We keep hearing from people with two or three solar panels in parallel on a 12 or 24 V battery: vans, boats, cabins. When one panel is shaded, the others or the battery push current back into it. I want an in-line blocking diode connector that clicks into each panel's positive lead by hand, with no cutting and no tools. If it dies, you unplug it with the panels dead and fit another. Plan on 200,000 a year at a factory cost under 2 euros.

Both ends must fit the 4 mm PV system (IEC 62852), male toward the panel and female toward the battery. The pin is 4 mm. The female barrel is 8.0 x 22.5 mm, with a 9.2 mm step for its first 4.5 mm. The male bore is 8.1 x 23 mm with a 9.7 x 5 mm mouth. The latches work in two slots 2.2 x 6.4 mm, 13.6 mm apart on centres, and catch 6.6 mm behind the face. A mated joint must take a 50 N pull on the cable.

It must carry 15 A all day, because that's the fuse people fit, and block 40 V, which is a cold panel's open-circuit voltage. It shouldn't waste more than 8 W. It lives outdoors from -40 °C to 60 °C on a hot roof, in sun and rain: IP67 when mated, 1000 V DC insulation, V-0 plastic, no metal anyone can touch, and no plastic above 105 °C. It hangs in the cable, so keep it under 125 mm long, 22 mm across and 30 g. We're a plastics moulder with a small press shop. Assembly is by hand, and we have no equipment for overmoulding or plastic welding.

**Design reasoning**

**What the brief asks of the barrel**

The two ends are fixed by the PV system. My freedom lies between them: the diode, its cooling, the contacts and the way the body closes. Three cases size it:

- **Heat:** 15 A without a break, in still air, with plastic at 105 °C at most.
- **Pull:** 50 N through two latches, so 25 N each.
- **Reverse voltage:** 40 V across the diode. The 1000 V applies to the insulation, not to the diode.

**Which diode, and how it lies**

A 45 V Schottky diode blocks the 40 V. A 15 A type typically drops 0.55 V, and 15 A x 0.55 V = 8.3 W, which is over the limit. I take a 30 A type in the R-6 axial package and buy it to 0.45 V at most at 15 A: 6.8 W. The supplier has to confirm that limit.

| Choice | Taken | Alternative | Why the alternative loses |
|---|---|---|---|
| Diode package | axial, 9 x 9 mm, one lead to each contact | flat tabbed package | both leads leave one end, so one must be led back past the body and insulated: more hand work |
| Body | two housings screwed into a sleeve | two long half shells | they need a long welded or glued seam, which would cross both sealing faces |
| Body material | plastic throughout | aluminium middle for cooling | metal that people can touch |
| Contacts | rolled from strip | turned from rod | a solid 4 x 26 mm pin takes 2.9 g of alloy; a rolled one takes at most 1.2 g and comes off a press |
| Sleeve length | 37.5 mm | 52.5 mm, the most that 125 mm allows | about a fifth more outside surface, which does not cure the heat problem below |

**Getting 6.8 W out of a plastic tube**

The diode's body has about 250 mm² of side surface. Across a 0.25 mm gap, 6.8 W through air would cost over 200 K. Through silicone of 1.5 W/mK it costs 6.8 x 0.00025 / (1.5 x 0.00025) = 4.5 K. So the diode is potted.

The heat must then spread along the barrel. A rolled copper tube of 9.5 mm bore, 0.38 mm wall and 44 mm length surrounds the diode and reaches into both housings. Its section is 11.8 mm², so half the heat travels 15 mm for about 11 K. It conducts some 300 times better than the plastic waist around it. Twice the thickness would save about 5 K and add 5 g, which takes the product to 31 g, over the limit. The tube is bedded in the same silicone, so no air gap is left outside it either.

I estimate 97 to 104 °C in the plastic at 15 A and 25 °C ambient, with 4 mm² cables. That is still to be tested. At 60 °C ambient the rise would have to fall by about 40%, and a longer sleeve cannot give that.

**Contacts that carry 15 A and find their own place**

Both contacts are 0.46 mm CuCr1Zr strip, bought hard so that it springs, and tinned. The crimp wings have 2.4 mm², so they carry 6.2 A/mm². The leads are solid, so tin-silver solder is run into the crimps as well.

The socket has four leaves, each 8 mm long and 1.19 mm wide, and the pin lifts them by 0.25 mm. Each presses with E·b·t³·δ/(4L³), about 1.8 N, at roughly 350 MPa. A ring in front of them guides the pin.

Each contact is pushed in from behind. Two lances spring out beyond a throat in the housing, and two ears stop behind it. The socket seats on its ears. The pin is placed by the diode and has 0.3 mm of play each way, which takes up the length tolerances of sleeve and housings. A bow in each diode lead lets it give before the diode's body is strained. The lances' ledge runs all round, so the receptacle can be screwed on last at any angle.

**Latches that hold 50 N and open with two fingers**

Each arm is 5.6 mm wide and 1.1 mm thick at the root, with its barb 7 mm out. It must bend 0.56 mm to pass the slot. The strain is about 1.5 x 1.1 x 0.56 / 6.7² = 2%, which suits polycarbonate (PC). There is about 1 mm of room to bend, though, and fingers that use it all take the strain to 3.7%, too much for repeated use. Before release the arm needs a thinner root or an earlier stop.

A 25 N pull acts about 0.9 mm outside the arm's centreline. That gives roughly 34 MPa where the barb begins, and it tends to bend the arm inward, off its catch. Barb and catch are therefore undercut by 12°, and the sideways force from that slope nearly balances the bending. The sleeve and spigots see only about 1 MPa.

**Keeping water out without welding**

Each housing has an M15 x 1 spigot, 8 mm long, with an O-ring under the sleeve's collar. Groove and seat are 13.3 and 15.7 mm across, so the 1.5 mm cord is squeezed to 1.2 mm, or 20%. The nose ring gets about the same in the 9.7 mm mouth. Adhesive locks the threads.

**Why the nose has a separate mouth**

The core that forms the lances' ledge must leave through the front of the nose, where the bore is 6 mm. A mouth moulded narrow enough to cover the socket's rim would trap it. A bush with a 4.3 mm bore is bonded in afterwards.

**Pieces and processes at 200,000 a year**

| Piece | Material | Process | What it asks of the shape |
|---|---|---|---|
| Plug housing | PC V0 | injection moulding | halves part in the plane of the arms; two cores meet at the end of the throat |
| Receptacle housing | PC V0 | injection moulding | front slide carries the bore's core and two slot blades; notches open along the pull |
| Sleeve | PC V0 | injection moulding | an unscrewing core at each end; rib flanks clear the side jaws |
| Mouth bush | PA6 V0 | injection moulding | easy-flowing resin for a 0.8 mm wall |
| Pin and socket | CuCr1Zr | stamped, rolled, tinned | one thickness; crimp wings left open for the lead |
| Heat spreader | copper ETP | stamped, curled | open seam |
| Potting | silicone | poured | stops short of both hollow contacts |

Bought: the diode and three silicone O-rings, one of 7 x 1.5 mm and two of 13 x 1.5 mm.

**Order of assembly**

1. Trim and bow the diode's leads. Crimp and solder both contacts in a jig, before any housing is near.
2. Slide on the spreader, stand it pin up, fill with silicone and cure.
3. Bond the bush into the plug housing and fit the O-rings.
4. Coat the spreader with silicone and push the socket home until it clicks.
5. Screw on the sleeve with adhesive, then the receptacle; the pin clicks in.
6. Test polarity, forward drop and reverse leakage. The raised plus and minus show the fitter which way round it goes.

**Check against the brief**

| Target | Verdict |
|---|---|
| 125 mm, 22 mm, 30 g | met: 110 mm, 18.8 mm, 26 g |
| Fits the 4 mm system | sizes met, except that two side flats take the barrel to 7.7 mm; fit and latch hold with other makes to be tested |
| Block 40 V | rated 45 V; leakage at 40 V just after a hot run, and the heat it adds, still to be worked out from the diode's data sheet |
| At most 8 W | to be tested; 6.8 W at 25 °C plus a few tenths in the conductors, if the supplier confirms 0.45 V. Started at -40 °C, the diode drops about 1 mV/K more, so 7.7 W plus the conductors: at the limit until it warms up, which the ideal diode below must cure |
| 15 A at 60 °C, plastic to 105 °C | **missed**: estimated 15 A to 25 °C, 13 A at 40 °C, 10 A at 60 °C in still air, less in full sun, which can add about 2 W |
| 50 N pull | to be tested; 34 MPa calculated in the arms |
| By hand, no tools | to be tested; estimated at 15 N for the latches and up to 20 N for the contacts, with some more for the seal |
| IP67 mated, down to -40 °C | to be tested; rings squeezed about 20% |
| 1000 V insulation | to be tested; thinnest wall round the live socket about 0.85 mm |
| V-0, sunlight, no touchable metal | V-0 grades specified for all four mouldings, UV-stabilised for housings and sleeve; the pin's tip lies 12.5 mm deep, the socket 4.1 mm |
| Under 2 euros | not costed; strip contacts and a screwed body serve it, but an ideal diode costs more than the axial one |

The heat shortfall comes from a Schottky diode in a slim, closed plastic barrel, and stays open until that diode is replaced. The data sheet must say that the diode is for single panels in parallel, never for series strings, and that the joints are not to be parted under load. The body is glued, so a failed unit is replaced whole.

**Too hot for a summer roof at 15 A**

The model that follows still has the Schottky diode, and at 15 A and 60 °C its plastic would reach about 130 °C; derating won't prevent that, because a 15 A fuse lets the full current through. Before release, an ideal diode (a MOSFET of at most 5 mΩ when hot, so 1.1 W at 15 A) that blocks the same 40 V and works from the positive lead alone must take its place within the 2 euros, and pass a temperature-rise test at 15 A and 60 °C in full sun.

design.py (build123d, millimetres) builds the pieces and their assembly, and ends with product, the parts list, where each made piece names the folder of its shop programs. Its other words: joins: how the copies of a body hold; order: each copy with the way it comes from, and how far; show: about six seconds of the product at work; stands: false if it is held, hung or bolted down; set: formed after fitting; in_place: wound, tied or threaded where it sits; limbs: a latch, tab or flap that bends as part of its piece; yearly: how many are made in a year; spec: the ratings, loads, sizes and flows of such a product; tools: tool points with their payload.

FILE: design.py
"""In-line blocking diode connector for a solar panel: 15 A, blocks 45 V, 4 mm snap-in PV system. All pieces lie along Y."""
from math import cos, degrees, pi, radians, sin, tan

from build123d import *


# Both housings; Y runs from the face that bears on the sleeve toward the mating end
BODY_D, WING_H, HUB_D, TUBE_D = 18.8, 10.2, 13.8, 12
GAP, FLANGE_Y, HUB_Y, HUB_END, TUBE_Y = 0.7, 2.4, 6.7, 10.7, 12.4
POCKET_X, POCKET_Y, POCKET_BEVEL = (5.1, 7.2), (4.8, 11), 1.1
SIGN_L, SIGN_W, SIGN_H = 3, 0.6, 0.25  # polarity signs
DRAFT, EDGE, BLEND, LEAD_IN = 1, 0.3, 1, 0.5
SHOULDER_D, SPIGOT_L, THREAD_D, PITCH = 17.4, 8, 15, 1  # ISO metric fine thread M15x1, as long as the collar allows
CORD, GROOVE_W, SQUEEZE = 1.5, 2, 0.3  # all O-rings
SEAL_D = 13  # O-ring 13 x 1.5 under each collar
ENTRY_D, SEAT_D, PLAY = 10.6, 7.8, 0.1  # rear bore, and the contact's play in its throat
PIN_THROAT, SOCKET_THROAT = (-1.2, 3.8), (9.9, 21)  # from the ears' seat to the lances' ledge, which runs all round
SOCKET_PLAY = 0.2  # past its lances, with its ears pushed home on their seat
PIN_PLAY = 0.3  # each way: the diode places the pin, so this takes up the lengths of sleeve and housings

PLUG_L, NOSE_D, NOSE_L, STEP_D, STEP_L = 13, 8, 22.5, 9.2, 4.5
NOSE_FLATS, NOSE_BORE = 7.7, (5.9, 6)  # the flats are only as deep as the wall allows
BUSH_BORE, BUSH_RIM_D, BUSH_L, GLUE_GAP = 4.3, 6.4, 3.8, 0.02  # the mouth's lip is a bush, so that the nose's core can leave
RING_D, RING_Y = 7, PLUG_L + 2.7  # O-ring 7 x 1.5
ARM_X, ARM_TIP_X, ARM_H, ARM_L = (6.6, 7.7), (6.9, 7.3), 5.6, 10
BARB_X, BARB_Y, BARB_LAND = 8.4, 7, 0.8
HOOK = 0.15  # barb and catch are undercut alike, so that a pull draws them together

# Receptacle end: PV male of the 4 mm system, IEC 62852
RECEPTACLE_L, MOUTH_D, MOUTH_L, BORE_D, BORE_L = 37, 9.7, 5, 8.1, 23
LANCE_ROOM_D = 6.6
SLOT_X, SLOT_H = (5.7, 7.9), 6.4
NOTCH_X, NOTCH_Y, NOTCH_FLARE, FACE_BEVEL = 5.4, (25, 30.4), 1.6, 0.4
LONG_POCKET_X, LONG_POCKET_Y = (4.8, 7.2), (12.8, 23.1)

# Sleeve
SLEEVE_L, COLLAR_L, COLLAR_SLOPE, COLLAR_EDGE, WAIST_D = 37.5, 9.8, 0.6, 0.4, 13.4
RIB_D, RIB_STEP, RIB_TOP, RIB_FOOT = 16, 30, 3.5, 11  # step and half widths in degrees
CHAMBER_D = 10.4

# Diode in the R-6 axial package, leads trimmed and bowed
DIODE_D, DIODE_L, LEAD_D = 9, 9, 1.3
BOW_Y, BOW_L, BOW_H, BOW_R = 10.5, 5.5, 4.5, 1.6

# Rolled copper tube, potted round the diode, that spreads its heat along the whole sleeve
SPREADER_BORE, SPREADER_T, SPREADER_L, SEAM = 9.5, 0.38, 44, 0.1
SPREADER_W = pi * (SPREADER_BORE + SPREADER_T) - SEAM

# Contacts rolled from strip; Y runs from the ears' stop face toward the tip
STRIP, BEND_R, SPRING_R, SLIT = 0.46, 0.4, 0.8, 0.5
LANCE_W, LANCE_L, FLARE_L, FLARE_ANGLE, FOOT_L = 1, 9, 3, 8, 1.2
PIN_LANCE_Y = PIN_THROAT[1] - PIN_THROAT[0] + 2 * PIN_PLAY  # where the lances end
SOCKET_LANCE_Y = SOCKET_THROAT[1] - SOCKET_THROAT[0] + SOCKET_PLAY
PIN_D, PIN_L, TIP_D, TIP_L = 4, 26, 2.4, 1.2
SOCKET_BORE, FACETS = 4.06, 9  # leaves and lances are bent from flats, so the socket's tube is faceted
PIN_LANCE_UP = 30  # degrees above the side
SOCKET_LANCE_UP, *LEAVES_UP = (facet * 360 / FACETS - 90 for facet in (2, 3, 4))
FACET_W = (SOCKET_BORE - 2 * BEND_R) * tan(pi / FACETS)
SOCKET_D, SOCKET_L = FACET_W / sin(pi / FACETS) + 2 * (BEND_R + STRIP), SOCKET_LANCE_Y + LANCE_L + FOOT_L
CROWN_H, RAMP_L = 0.35, 1  # of each leaf
EAR_L, EAR_RISE, NECK_L, CRIMP_L, CRIMP_BORE = 1.5, 0.3, 3, 4, 1.22
CRIMP_D, CRIMP_W = CRIMP_BORE + 2 * STRIP, pi * (CRIMP_BORE + STRIP) - SEAM / 2

R, END = BODY_D / 2, SLEEVE_L / 2
PIN_Y, SOCKET_Y = END + PIN_THROAT[0] - PIN_PLAY, END + SOCKET_THROAT[0]  # from the middle to the ears' stop faces
DIODE_Y, CRIMP_Y = (SOCKET_Y - PIN_Y) / 2, (SOCKET_Y + PIN_Y) / 2 - EAR_L - NECK_L  # the diode's middle, and from there to a crimp's far end
LEAN = tan(radians(DRAFT))


def across(y):
    """The sketch plane across the axis at y; it extrudes toward -Y."""
    return Plane.XZ.offset(-y)


def polar(d, angle):
    return d / 2 * cos(radians(angle)), d / 2 * sin(radians(angle))


def turned(*profile):
    """The solid about Y under a profile of (radius, y) or (radius, y, corner radius), from rear to front."""
    with BuildPart() as solid:
        with BuildSketch() as half:
            Polygon((0, profile[0][1]), *[point[:2] for point in profile], (0, profile[-1][1]), align=None)
            for r, y, *corner in profile:
                if corner:
                    fillet(half.vertices().sort_by_distance((r, y))[0], corner[0])
        revolve(axis=Axis.Y)
    return solid.part


def pockets(*outline):
    """A drafted pocket through each wing, cored from above and below."""
    with BuildPart() as cores:
        with BuildSketch(Plane.XY.offset(WING_H / 2 + EDGE)) as mouth:
            Polygon(*outline, align=None)
            fillet(mouth.vertices(), EDGE)
        extrude(amount=-WING_H / 2 - EDGE, taper=DRAFT)
        extrude(cores.faces().sort_by(Axis.Z)[-1], amount=R)
        mirror(about=Plane.YZ)
        mirror(about=Plane.XY)
    return cores.part


def rear_bore(contact_d, throat):
    # A shoulder stops the spreader. The socket's seat lies beyond it, between the pockets; the pin's on a boss before it
    bore, (seat, ledge), stop = (contact_d + PLAY) / 2, throat, SPREADER_L / 2 - END + LEAD_IN
    return turned((ENTRY_D / 2 + EDGE, -SPIGOT_L), (ENTRY_D / 2, LEAD_IN - SPIGOT_L), (CHAMBER_D / 2, stop), (SPREADER_BORE / 2, stop),
                  (SEAT_D / 2 + 0.1, POCKET_Y[0] + EDGE if seat > stop else stop + EDGE), (SEAT_D / 2, seat), (bore + 2 * PLAY, seat),
                  (bore + (ledge - seat) * LEAN / 4, seat + EDGE), (bore, ledge))


def housing(length, contact_d, throat, bars):
    """What plug and receptacle share: wings, hub, flange, threaded spigot, the contact's throat and a polarity sign."""
    groove, thread = (SEAL_D + SQUEEZE) / 2, THREAD_D / 2
    (x0, x1), (y0, y1) = POCKET_X, POCKET_Y
    with BuildPart() as body:
        with BuildSketch(across(length)) as wings:
            Circle(R)
            Rectangle(2 * BODY_D, WING_H, mode=Mode.INTERSECT)
            fillet(wings.vertices().filter_by(lambda v: abs(v.Y) > EDGE), EDGE)
        extrude(amount=length - FLANGE_Y)
        fillet(body.faces().sort_by(Axis.Y)[-1].edges(), 0.8 * EDGE)
        add(turned((thread - LEAD_IN, -SPIGOT_L), (thread, LEAD_IN - SPIGOT_L), (thread, -GROOVE_W - 0.1), (groove, -GROOVE_W, EDGE),
                   (groove, 0, EDGE), (SHOULDER_D / 2, 0), (SHOULDER_D / 2, GAP - 0.1), (R, GAP, EDGE), (R, FLANGE_Y),
                   (HUB_D / 2, HUB_Y, BLEND), (HUB_D / 2, HUB_END, BLEND), (TUBE_D / 2, TUBE_Y), (TUBE_D / 2, length)))
        add(pockets((x0, HUB_Y), (x0 + POCKET_BEVEL, y0), (x1, y0), (x1, y1), (x0, y1)), mode=Mode.SUBTRACT)
        add(rear_bore(contact_d, throat), mode=Mode.SUBTRACT)
        with BuildSketch(Plane.XY.offset(HUB_D / 2 + SIGN_H)), Locations((0, (HUB_Y + HUB_END) / 2)):
            for angle in bars:
                Rectangle(SIGN_L, SIGN_W, rotation=angle)
        extrude(amount=-3 * SIGN_H)
    return body.part


def make_plug_housing():
    groove, step, tip = (RING_D + SQUEEZE) / 2, STEP_D / 2, PLUG_L + NOSE_L
    ring0, ring1 = RING_Y - GROOVE_W / 2, RING_Y + GROOVE_W / 2
    bore, ledge, (inner, outer) = (SOCKET_D + PLAY) / 2, SOCKET_THROAT[1], ARM_X
    with BuildPart() as plug:
        add(housing(PLUG_L, SOCKET_D, SOCKET_THROAT, bars=(0, 90)))
        with BuildSketch(Plane.YZ):  # draft on the shoulder
            Polygon((PLUG_L, 0), (PLUG_L, R), (PLUG_L - R * LEAN, R), align=None)
            mirror(about=Plane.XZ)
        extrude(amount=BODY_D, both=True, mode=Mode.SUBTRACT)
        # Nose with its O-ring groove
        with BuildSketch() as nose:
            Polygon((bore, PLUG_L - EDGE), (step, PLUG_L - EDGE), (step, ring0), (groove, ring0), (groove, ring1), (step, ring1),
                    (step, PLUG_L + STEP_L - 0.2), (NOSE_D / 2, PLUG_L + STEP_L), (NOSE_D / 2, tip - EDGE),
                    (NOSE_D / 2 - EDGE, tip), (BUSH_RIM_D / 2, tip), (NOSE_BORE[1] / 2, tip - LEAD_IN),
                    (NOSE_BORE[0] / 2, ledge), (bore, ledge), align=None)
            fillet(nose.vertices().sort_by_distance((groove, RING_Y))[:2], EDGE)
        revolve(axis=Axis.Y)
        add(rear_bore(SOCKET_D, SOCKET_THROAT), mode=Mode.SUBTRACT)
        # A flat along each side of the nose, on the parting line
        with BuildSketch(across(tip)), GridLocations(NOSE_FLATS + NOSE_D, 0, 2, 1):
            Rectangle(NOSE_D, NOSE_D)
        extrude(amount=NOSE_L - STEP_L, mode=Mode.SUBTRACT)
        # Latch arms, tapered and flared at the root to spread the strain; each barb has a ramp and a hooked shoulder
        with BuildSketch(Plane((0, PLUG_L, 0))):
            Polygon((inner, EDGE), (inner - 2 * EDGE, -EDGE), (outer + EDGE, -EDGE), (outer, EDGE), (outer, BARB_Y),
                    (BARB_X, BARB_Y - HOOK), (BARB_X, BARB_Y + BARB_LAND), (ARM_TIP_X[1], ARM_L), (ARM_TIP_X[0], ARM_L), align=None)
            mirror(about=Plane.YZ)
        extrude(amount=ARM_H / 2, both=True)
    return plug.part


def bush_bore():
    bore = BUSH_BORE / 2
    return turned((bore, -BUSH_L), (bore + BUSH_L * LEAN / 2, -LEAD_IN), (bore + EDGE, 0))


def make_mouth_bush():
    """It seats flush in the nose's countersink, covers the socket's rim and leads the mate's pin into it. Its face is at y = 0."""
    with BuildPart() as bush:
        add(turned((NOSE_BORE[0] / 2, -BUSH_L), (NOSE_BORE[1] / 2 - GLUE_GAP, -LEAD_IN), (BUSH_RIM_D / 2 - GLUE_GAP, 0)))
        add(bush_bore(), mode=Mode.SUBTRACT)
    return bush.part


def receptacle_bore():
    """Room for the lances, the bore for the mate's nose and the mouth that its O-ring seals in."""
    face, floor, room, ledge = RECEPTACLE_L, RECEPTACLE_L - BORE_L, LANCE_ROOM_D / 2, PIN_THROAT[1]
    return turned((room - LEAD_IN, ledge, EDGE), (room - 0.1, POCKET_Y[0] + 1), (room, floor), (BORE_D / 2, floor),
                  ((BORE_D + (BORE_L - MOUTH_L) * LEAN) / 2, face - MOUTH_L), ((MOUTH_D - MOUTH_L * LEAN) / 2, face - MOUTH_L),
                  (MOUTH_D / 2, face - 1.5 * LEAD_IN), (MOUTH_D / 2 + LEAD_IN, face))


def latch_slots():
    with BuildPart() as slots:
        with BuildSketch(across(RECEPTACLE_L)), GridLocations(sum(SLOT_X), 0, 2, 1):
            Rectangle(SLOT_X[1] - SLOT_X[0], SLOT_H)
        extrude(amount=RECEPTACLE_L - NOTCH_Y[1], taper=DRAFT / 2)
    return slots.part


def make_receptacle_housing():
    (x0, x1), (y0, y1), (rear, catch), face = LONG_POCKET_X, LONG_POCKET_Y, NOTCH_Y, RECEPTACLE_L
    with BuildPart() as receptacle:
        add(housing(RECEPTACLE_L, PIN_D, PIN_THROAT, bars=(0,)))
        add(pockets((x0, y0), (x1, y0), (x1, y1), (x0, y1)), mode=Mode.SUBTRACT)
        add(turned((NOTCH_X, y0 - EDGE), (NOTCH_X, y1 + EDGE)))  # the bore keeps its wall between the long pockets
        add([receptacle_bore(), latch_slots()], mode=Mode.SUBTRACT)
        # Notches, flared for the fingers, in which the mate's barbs catch, and the bevels at the sides of the face
        with BuildSketch():
            Polygon((NOTCH_X, rear), (SLOT_X[1], rear), (R + LEAD_IN, rear - NOTCH_FLARE), (R + LEAD_IN, catch + NOTCH_FLARE),
                    (BARB_X, catch + HOOK), (ARM_X[1], catch), (NOTCH_X, catch), align=None)
            Polygon((SLOT_X[1], face + 0.1), (R + LEAD_IN, face - FACE_BEVEL), (R + LEAD_IN, face + 0.1), align=None)
            mirror(about=Plane.YZ)
        extrude(amount=R, both=True, taper=-DRAFT / 2, mode=Mode.SUBTRACT)
    return receptacle.part


def sleeve_bore():
    """Half of the inside: diode chamber, thread, and the O-ring's seat with its lead-in."""
    seat, thread, floor = (SEAL_D - SQUEEZE) / 2 + CORD, THREAD_D / 2, END - SPIGOT_L - EDGE
    mouth = (CHAMBER_D + floor * LEAN) / 2
    return turned((CHAMBER_D / 2, 0), (mouth, floor - LEAD_IN), (mouth + EDGE, floor), (thread, floor, EDGE), (thread, END - GROOVE_W - EDGE),
                  (seat, END - GROOVE_W), (seat, END - LEAD_IN), (seat + EDGE, END))


def make_sleeve():
    collar = END - COLLAR_L
    with BuildPart() as sleeve:
        add(turned((WAIST_D / 2, 0), (WAIST_D / 2, collar - COLLAR_SLOPE, COLLAR_EDGE), (R, collar, COLLAR_EDGE), (R, END, COLLAR_EDGE)))
        # Five ribs a side between two plain panels; flanks that face the parting line stand along the draw
        with BuildSketch(across(collar)):
            Polygon((0, 0), polar(WAIST_D, -RIB_FOOT), polar(RIB_D, -RIB_TOP), polar(RIB_D, RIB_TOP), polar(WAIST_D, RIB_FOOT), align=None)
            for angle in (RIB_STEP, 2 * RIB_STEP):
                x, z = polar(RIB_D, angle - RIB_TOP)
                Polygon((0, 0), (x + 2 * LEAN * z, 0), (x, z), polar(RIB_D, angle + RIB_TOP), polar(WAIST_D, angle + RIB_FOOT), align=None)
            mirror(about=Plane.XZ)
            mirror(about=Plane.YZ)
        extrude(amount=collar, dir=(0, -1, 0))
        add(sleeve_bore(), mode=Mode.SUBTRACT)
        mirror(about=Plane.XZ)
    return sleeve.part


def trough(d, width, thickness=STRIP):
    """The section of a strip of that width, rolled to d about the axis and open at the top."""
    half = degrees(width / (d - thickness))
    with BuildSketch() as section:
        with BuildLine():
            arcs = [ThreePointArc([polar(size, k * half - 90) for k in (-1, 0, 1)]) for size in (d, d - 2 * thickness)]
            for end in (0, 1):
                Line(arcs[0] @ end, arcs[1] @ end)
        make_face()
    return section.sketch


def rolled(d):
    """The section of a round tube with its seam on top."""
    return trough(d, pi * (d - STRIP) - SEAM)


def both_sides(feature, up):
    """A feature drawn at +X, turned up about the axis, and its mirror image."""
    right = feature.rotate(Axis.Y, -up)
    return [right, right.mirror(Plane.YZ)]


def contact(section, d, length, ears_up, crimped):
    """A rolled tube with two stop ears, a neck of half its girth, and wings that are crimped onto the lead."""
    neck, tail = -EAR_L - NECK_L, -EAR_L - NECK_L - CRIMP_L
    wings, top = (CRIMP_D / 2, CRIMP_D / 2 + SEAM) if crimped else (d / 2, (STRIP - d) / 2 * cos(CRIMP_W / (d - STRIP)))
    with BuildPart() as ear, Locations((d / 2 - STRIP, -EAR_L)):
        Box(STRIP, EAR_L, d / 2 + EAR_RISE, align=Align.MIN)
    with BuildPart() as tube:
        # Neck and wings; the crimping tool, not the stamping die, steps them in to the axis
        for wall, mode in ((0, Mode.ADD), (STRIP, Mode.SUBTRACT)):
            for y, r in ((tail, wings), (neck, wings), (-EAR_L, d / 2)):
                with BuildSketch(across(y)), Locations(Rot(0, 0, 90)):
                    Circle(r - wall)
            loft(ruled=True, mode=mode)
        with BuildSketch(Plane.YZ):
            Polygon((tail, top), (neck, top), (-EAR_L, 0), (-EAR_L, d), (tail, d), align=None)
        extrude(amount=d, both=True, mode=Mode.SUBTRACT)
        Box(SEAM / 2, -tail, d, align=(Align.CENTER, Align.MAX, Align.MIN), mode=Mode.SUBTRACT)
        # Tube, whose upper half begins beyond the ears
        with BuildSketch(across(length)):
            add(section)
        extrude(amount=length + EAR_L)
        with BuildSketch(across(SLIT)):
            Rectangle(2 * d, d, align=(Align.CENTER, Align.MIN))
        extrude(amount=SLIT + EAR_L, mode=Mode.SUBTRACT)
        add(both_sides(ear.part, ears_up))
    return tube.part


def lance(flat, tip):
    """It runs backward from a flat this far off the axis and flares at its end. Lances and ears clasp the housing's throat."""
    outside = [(flat + FLARE_L * tan(radians(FLARE_ANGLE)), tip), (flat, tip + FLARE_L), (flat, tip + LANCE_L)]
    with BuildPart() as tongue:
        with BuildSketch():
            Polygon(*outside, *[(x - STRIP, y) for x, y in reversed(outside)], align=None)
        extrude(amount=LANCE_W / 2, both=True)
    return tongue.part


def make_pin_contact(crimped=True):
    """A round pin. Behind its mating length the upper half is open, and a flat foot on each edge carries a lance."""
    root, flat = PIN_LANCE_Y + LANCE_L, (PIN_D - LANCE_W * tan(radians(PIN_LANCE_UP / 2))) / 2
    with BuildPart() as foot:
        with BuildSketch(across(root + FOOT_L)):
            Polygon(polar(PIN_D - 2 * STRIP, -PIN_LANCE_UP), polar(PIN_D, -PIN_LANCE_UP), (flat, -LANCE_W / 2), (flat, LANCE_W / 2),
                    (flat - STRIP, LANCE_W / 2), (flat - STRIP, -LANCE_W / 2), align=None)
        extrude(amount=FOOT_L)
        add(lance(flat, PIN_LANCE_Y))
    with BuildPart() as pin:
        add(contact(rolled(PIN_D), PIN_D, PIN_L - TIP_L, 0, crimped))
        with BuildSketch(across(root + FOOT_L + SLIT)):
            Rectangle(2 * PIN_D, PIN_D, align=(Align.CENTER, Align.MIN))
        extrude(amount=LANCE_L + FOOT_L + 2 * SLIT, mode=Mode.SUBTRACT)
        add(both_sides(foot.part, PIN_LANCE_UP))
        for y, d in ((PIN_L - TIP_L, PIN_D), (PIN_L, TIP_D if crimped else PIN_D)):
            with BuildSketch(across(y)):
                add(rolled(d))
        loft()
    return pin.part


def make_socket_contact(crimped=True):
    """Behind a closed mouth ring, the crowns of four long leaves stand 0.25 into the mate's 4 mm pin and press it onto the floor."""
    flat, mid, ring = SOCKET_BORE / 2 + STRIP, (SOCKET_BORE + STRIP) / 2, SOCKET_L - FOOT_L
    root, crown, corner = SOCKET_LANCE_Y - SLIT, ring - SLIT - RAMP_L, 360 / FACETS
    with BuildSketch() as section:
        RegularPolygon(flat, FACETS, major_radius=False, rotation=90)
        fillet(section.vertices(), BEND_R + STRIP)
        offset(amount=-STRIP, mode=Mode.SUBTRACT)
        with Locations((0, SOCKET_D / 2 - BEND_R - STRIP)):  # the seam takes the place of the top corner
            Polygon((0, 0), polar(SOCKET_D, 90 - corner / 2), polar(SOCKET_D, 90 + corner / 2), align=None, mode=Mode.SUBTRACT)
    with BuildPart() as window, Locations((-flat, root, FACET_W / 2)):
        Box(2 * SOCKET_D, ring - root, SOCKET_D, align=Align.MIN)
    with BuildPart() as leaf:
        with BuildLine():
            FilletPolyline((mid, root), (mid, crown - RAMP_L), (mid - CROWN_H, crown), (mid, crown + RAMP_L), radius=SPRING_R + STRIP / 2)
        with BuildSketch(across(root)), Locations((mid, 0)):
            Rectangle(STRIP, FACET_W)
        sweep()
    with BuildPart() as socket:
        add(contact(section.sketch, 2 * flat, SOCKET_L, SOCKET_LANCE_UP, crimped))
        add(both_sides(window.part, SOCKET_LANCE_UP - corner), mode=Mode.SUBTRACT)  # it leaves a floor of three facets
        add(both_sides(lance(flat, SOCKET_LANCE_Y), SOCKET_LANCE_UP))
        for up in LEAVES_UP:
            add(both_sides(leaf.part, up))
        add(turned((mid - EDGE, SOCKET_L - EDGE), (mid - 0.05, SOCKET_L)), mode=Mode.SUBTRACT)  # broken edge
    return socket.part


def make_diode():
    """The anode points to -Y, the cathode to +Y. The bows limit the force on the body; each lead ends just beyond its crimp."""
    end = CRIMP_Y + LEAD_IN
    bows = [point for y in (BOW_Y, -BOW_Y) for point in ((0, y + BOW_L / 2), (BOW_H, y), (0, y - BOW_L / 2))]
    with BuildPart() as diode:
        with BuildLine():
            FilletPolyline((0, end), *bows, (0, -end), radius=BOW_R)
        with BuildSketch(across(end)):
            Circle(LEAD_D / 2)
        sweep()
        add(turned((DIODE_D / 2, -DIODE_L / 2, EDGE), (DIODE_D / 2, DIODE_L / 2, EDGE)))
    return diode.part


def make_heat_spreader():
    with BuildPart() as spreader:
        with BuildSketch(across(SPREADER_L / 2)):
            add(trough(SPREADER_BORE + 2 * SPREADER_T, SPREADER_W, SPREADER_T))
        extrude(amount=SPREADER_L)
    return spreader.part


def make_potting():
    """It fills the spreader from its cathode end to the far end of the pin's crimp, short of both hollow contacts"""
    with BuildPart() as potting:
        add(turned((SPREADER_BORE / 2, -CRIMP_Y), (SPREADER_BORE / 2, SPREADER_L / 2 - DIODE_Y)))
        with BuildSketch(across(CRIMP_Y), across(CRIMP_L - CRIMP_Y)):
            Circle(CRIMP_D / 2)
        extrude(amount=CRIMP_L, mode=Mode.SUBTRACT)
        add(make_diode(), mode=Mode.SUBTRACT)
    return potting.part


def make_o_ring(bore):
    with BuildPart() as ring:
        Torus((bore + CORD) / 2, CORD / 2)
    return ring.part


if __name__ == "__main__":
    middle = Location((0, 0, R))
    plug_end = middle * Location((0, END, 0))
    receptacle_end = middle * Location((0, -END, 0), (0, 0, 180))
    diode_place = middle * Location((0, DIODE_Y, 0))
    seal = make_o_ring(SEAL_D)
    assembly = Compound(children=[
        middle * make_sleeve(),  # Sleeve-1
        plug_end * make_plug_housing(),  # Plug housing-1
        plug_end * Location((0, PLUG_L + NOSE_L, 0)) * make_mouth_bush(),  # Mouth bush-1
        receptacle_end * make_receptacle_housing(),  # Receptacle housing-1
        diode_place * make_diode(),  # Diode-1
        middle * make_heat_spreader(),  # Heat spreader-1
        diode_place * make_potting(),  # Potting-1
        middle * Location((0, SOCKET_Y, 0)) * make_socket_contact(),  # Socket contact-1
        middle * Location((0, -PIN_Y, 0), (0, 0, 180)) * make_pin_contact(),  # Pin contact-1
        plug_end * Location((0, RING_Y, 0), (90, 0, 0)) * make_o_ring(RING_D),  # Nose O-ring-1
        *[end * Location((0, -GROOVE_W / 2, 0), (90, 0, 0)) * seal for end in (plug_end, receptacle_end)],  # Sleeve O-ring
    ])

THREAD = {"d": THREAD_D, "pitch": PITCH}
SPIGOT_THREADS = [{**THREAD, "male": True, "from": [0, -SPIGOT_L, 0], "to": [0, -GROOVE_W, 0]}]
SLEEVE_THREADS = [{**THREAD, "male": False, "from": [0, s * (END - GROOVE_W), 0], "to": [0, s * (END - SPIGOT_L - EDGE), 0]} for s in (1, -1)]
RESIN = "PC V0"  # UV-stabilised PC or PPO
BUSH_RESIN = "PA6 V0"  # it fills the bush's thin wall
ALLOY = "copper CuCr1Zr"  # connector strip, bought hard (R480); it conducts 80% as well as pure copper
LATCHES, PINCH = {"right latch": 1, "left latch": -1}, 8.5  # to the floor of the mate's notch; unplugged they bend further

product = {
    "name": "In-line blocking diode solar connector",
    "yearly": 200000,
    "pieces": {
        "Sleeve": {"folder": "sleeve", "material": RESIN, "finish": "black plastic", "threads": SLEEVE_THREADS},
        "Plug housing": {"folder": "plug_housing", "material": RESIN, "finish": "black plastic", "threads": SPIGOT_THREADS},
        "Mouth bush": {"folder": "mouth_bush", "material": BUSH_RESIN, "finish": "black plastic"},
        "Receptacle housing": {"folder": "receptacle_housing", "material": RESIN, "finish": "black plastic", "threads": SPIGOT_THREADS},
        "Socket contact": {"folder": "socket_contact", "material": ALLOY, "finish": "tin", "set": True},
        "Pin contact": {"folder": "pin_contact", "material": ALLOY, "finish": "tin", "set": True},
        "Heat spreader": {"folder": "heat_spreader", "material": "copper ETP", "finish": "copper"},
        "Potting": {"folder": "potting", "material": "silicone", "finish": "grey rubber"},  # heat-conducting grade, 1.5 W/mK
        "Diode": {"bought": "Schottky diode 30SQ045, 30 A 45 V, 0.45 V at most at 15 A, R-6 axial, tinned copper leads",
                  "finish": "black plastic", "grams": 2},
        "Nose O-ring": {"bought": f"ORING {RING_D}x{CORD}", "material": "silicone", "finish": "#e0402e rubber"},
        "Sleeve O-ring": {"bought": f"ORING {SEAL_D}x{CORD}", "material": "silicone", "finish": "black rubber"},
    },
    "joins": [
        ["Pin contact-1", "Diode-1", "crimp"],  # anode
        ["Socket contact-1", "Diode-1", "crimp"],  # cathode, at the end marked plus
        ["Pin contact-1", "Diode-1", "solder"],  # tin-silver solder run into both crimps, as the leads are solid
        ["Socket contact-1", "Diode-1", "solder"],
        ["Potting-1", "Diode-1", "glue"],
        ["Potting-1", "Heat spreader-1", "glue"],
        # The spreader is bedded in all three bores with the same silicone, which leaves no air gap
        *[["Heat spreader-1", copy, "glue"] for copy in ("Plug housing-1", "Sleeve-1", "Receptacle housing-1")],
        ["Mouth bush-1", "Plug housing-1", "glue"],
        ["Socket contact-1", "Plug housing-1", "snap"],
        ["Pin contact-1", "Receptacle housing-1", "snap"],
        ["Plug housing-1", "Sleeve-1", "glue"],  # adhesive locks both threads
        ["Receptacle housing-1", "Sleeve-1", "glue"],
    ],
    "limbs": [{"name": name, "of": "Plug housing-1",
               "box": [[min(s * SLOT_X[0], s * R), PLUG_L + EDGE, -ARM_H], [max(s * SLOT_X[0], s * R), PLUG_L + ARM_L + 1, ARM_H]],
               "at": [s * sum(ARM_X) / 2, END + PLUG_L + EDGE, R], "axis": [0, 0, s], "range": [0, PINCH]} for name, s in LATCHES.items()],
    "order": [
        {"group": "diode and contacts", "steps": [
            {"put": ["Diode-1"]},
            {"put": ["Socket contact-1"], "from": [0, 0, -1], "travel": 10},  # each lead enters the open wings from the side
            {"put": ["Pin contact-1"], "from": [0, 0, -1], "travel": 10},
            {"put": ["Heat spreader-1"], "from": [0, -1, 0], "travel": 65},
            {"put": ["Potting-1"], "in_place": "poured"}]},  # upright in a jig that holds tube and contacts in line
        {"put": ["Plug housing-1"]},
        {"put": ["Mouth bush-1"], "from": [0, 1, 0], "travel": 10},
        {"put": ["Nose O-ring-1"], "from": [0, 1, 0], "travel": 25},
        {"put": ["Sleeve O-ring-1"], "from": [0, -1, 0], "travel": 12},
        {"put": ["@diode and contacts"], "from": [0, -1, 0], "travel": 45},
        {"put": ["Sleeve-1"], "from": [0, -1, 0], "travel": 62},  # this and the receptacle are screwed for the last six turns
        {"group": "receptacle", "steps": [
            {"put": ["Receptacle housing-1"]},
            {"put": ["Sleeve O-ring-2"], "from": [0, 1, 0], "travel": 12}]},
        {"put": ["@receptacle"], "from": [0, -1, 0], "travel": 110},
    ],
    "show": [{"move": {name: angle for name in LATCHES}, "seconds": seconds} for angle, seconds in 2 * [(PINCH, 2), (0, 1)]],
    "stands": False,  # it hangs in the panel's lead
    "spec": {
        "mates": [["Plug housing-1", "PV female", [0, END + PLUG_L, R], [0, -1, 0]],
                  # The face is the receptacle housing with this pin in it
                  ["Pin contact-1", "PV male", [0, -END - RECEPTACLE_L, R], [0, -1, 0]]],
        # Both latches are pinched together, and the mate's two at the other end
        "swap": {"pull": [0, -1, 0], "grip": "Sleeve-1", "release": "right latch", "live": False, "tools": False},
        "loads": [{"on": "Plug housing-1", "newtons": 50, "way": [0, 1, 0]}],  # the cable pulls at the two barbs
        "volts": 1000,  # of the insulation
        "reverse_volts": 45,  # of the Schottky diode: for single panels in parallel and batteries to 24 V, not for series strings
        "amps": 15,
        "watts_lost": 8,  # at most; about 5 once the diode is hot
        "ip": "IP67", "size": [19, 110, 19], "grams": 26,  # IP67 when mated, IP2X open
    },
}
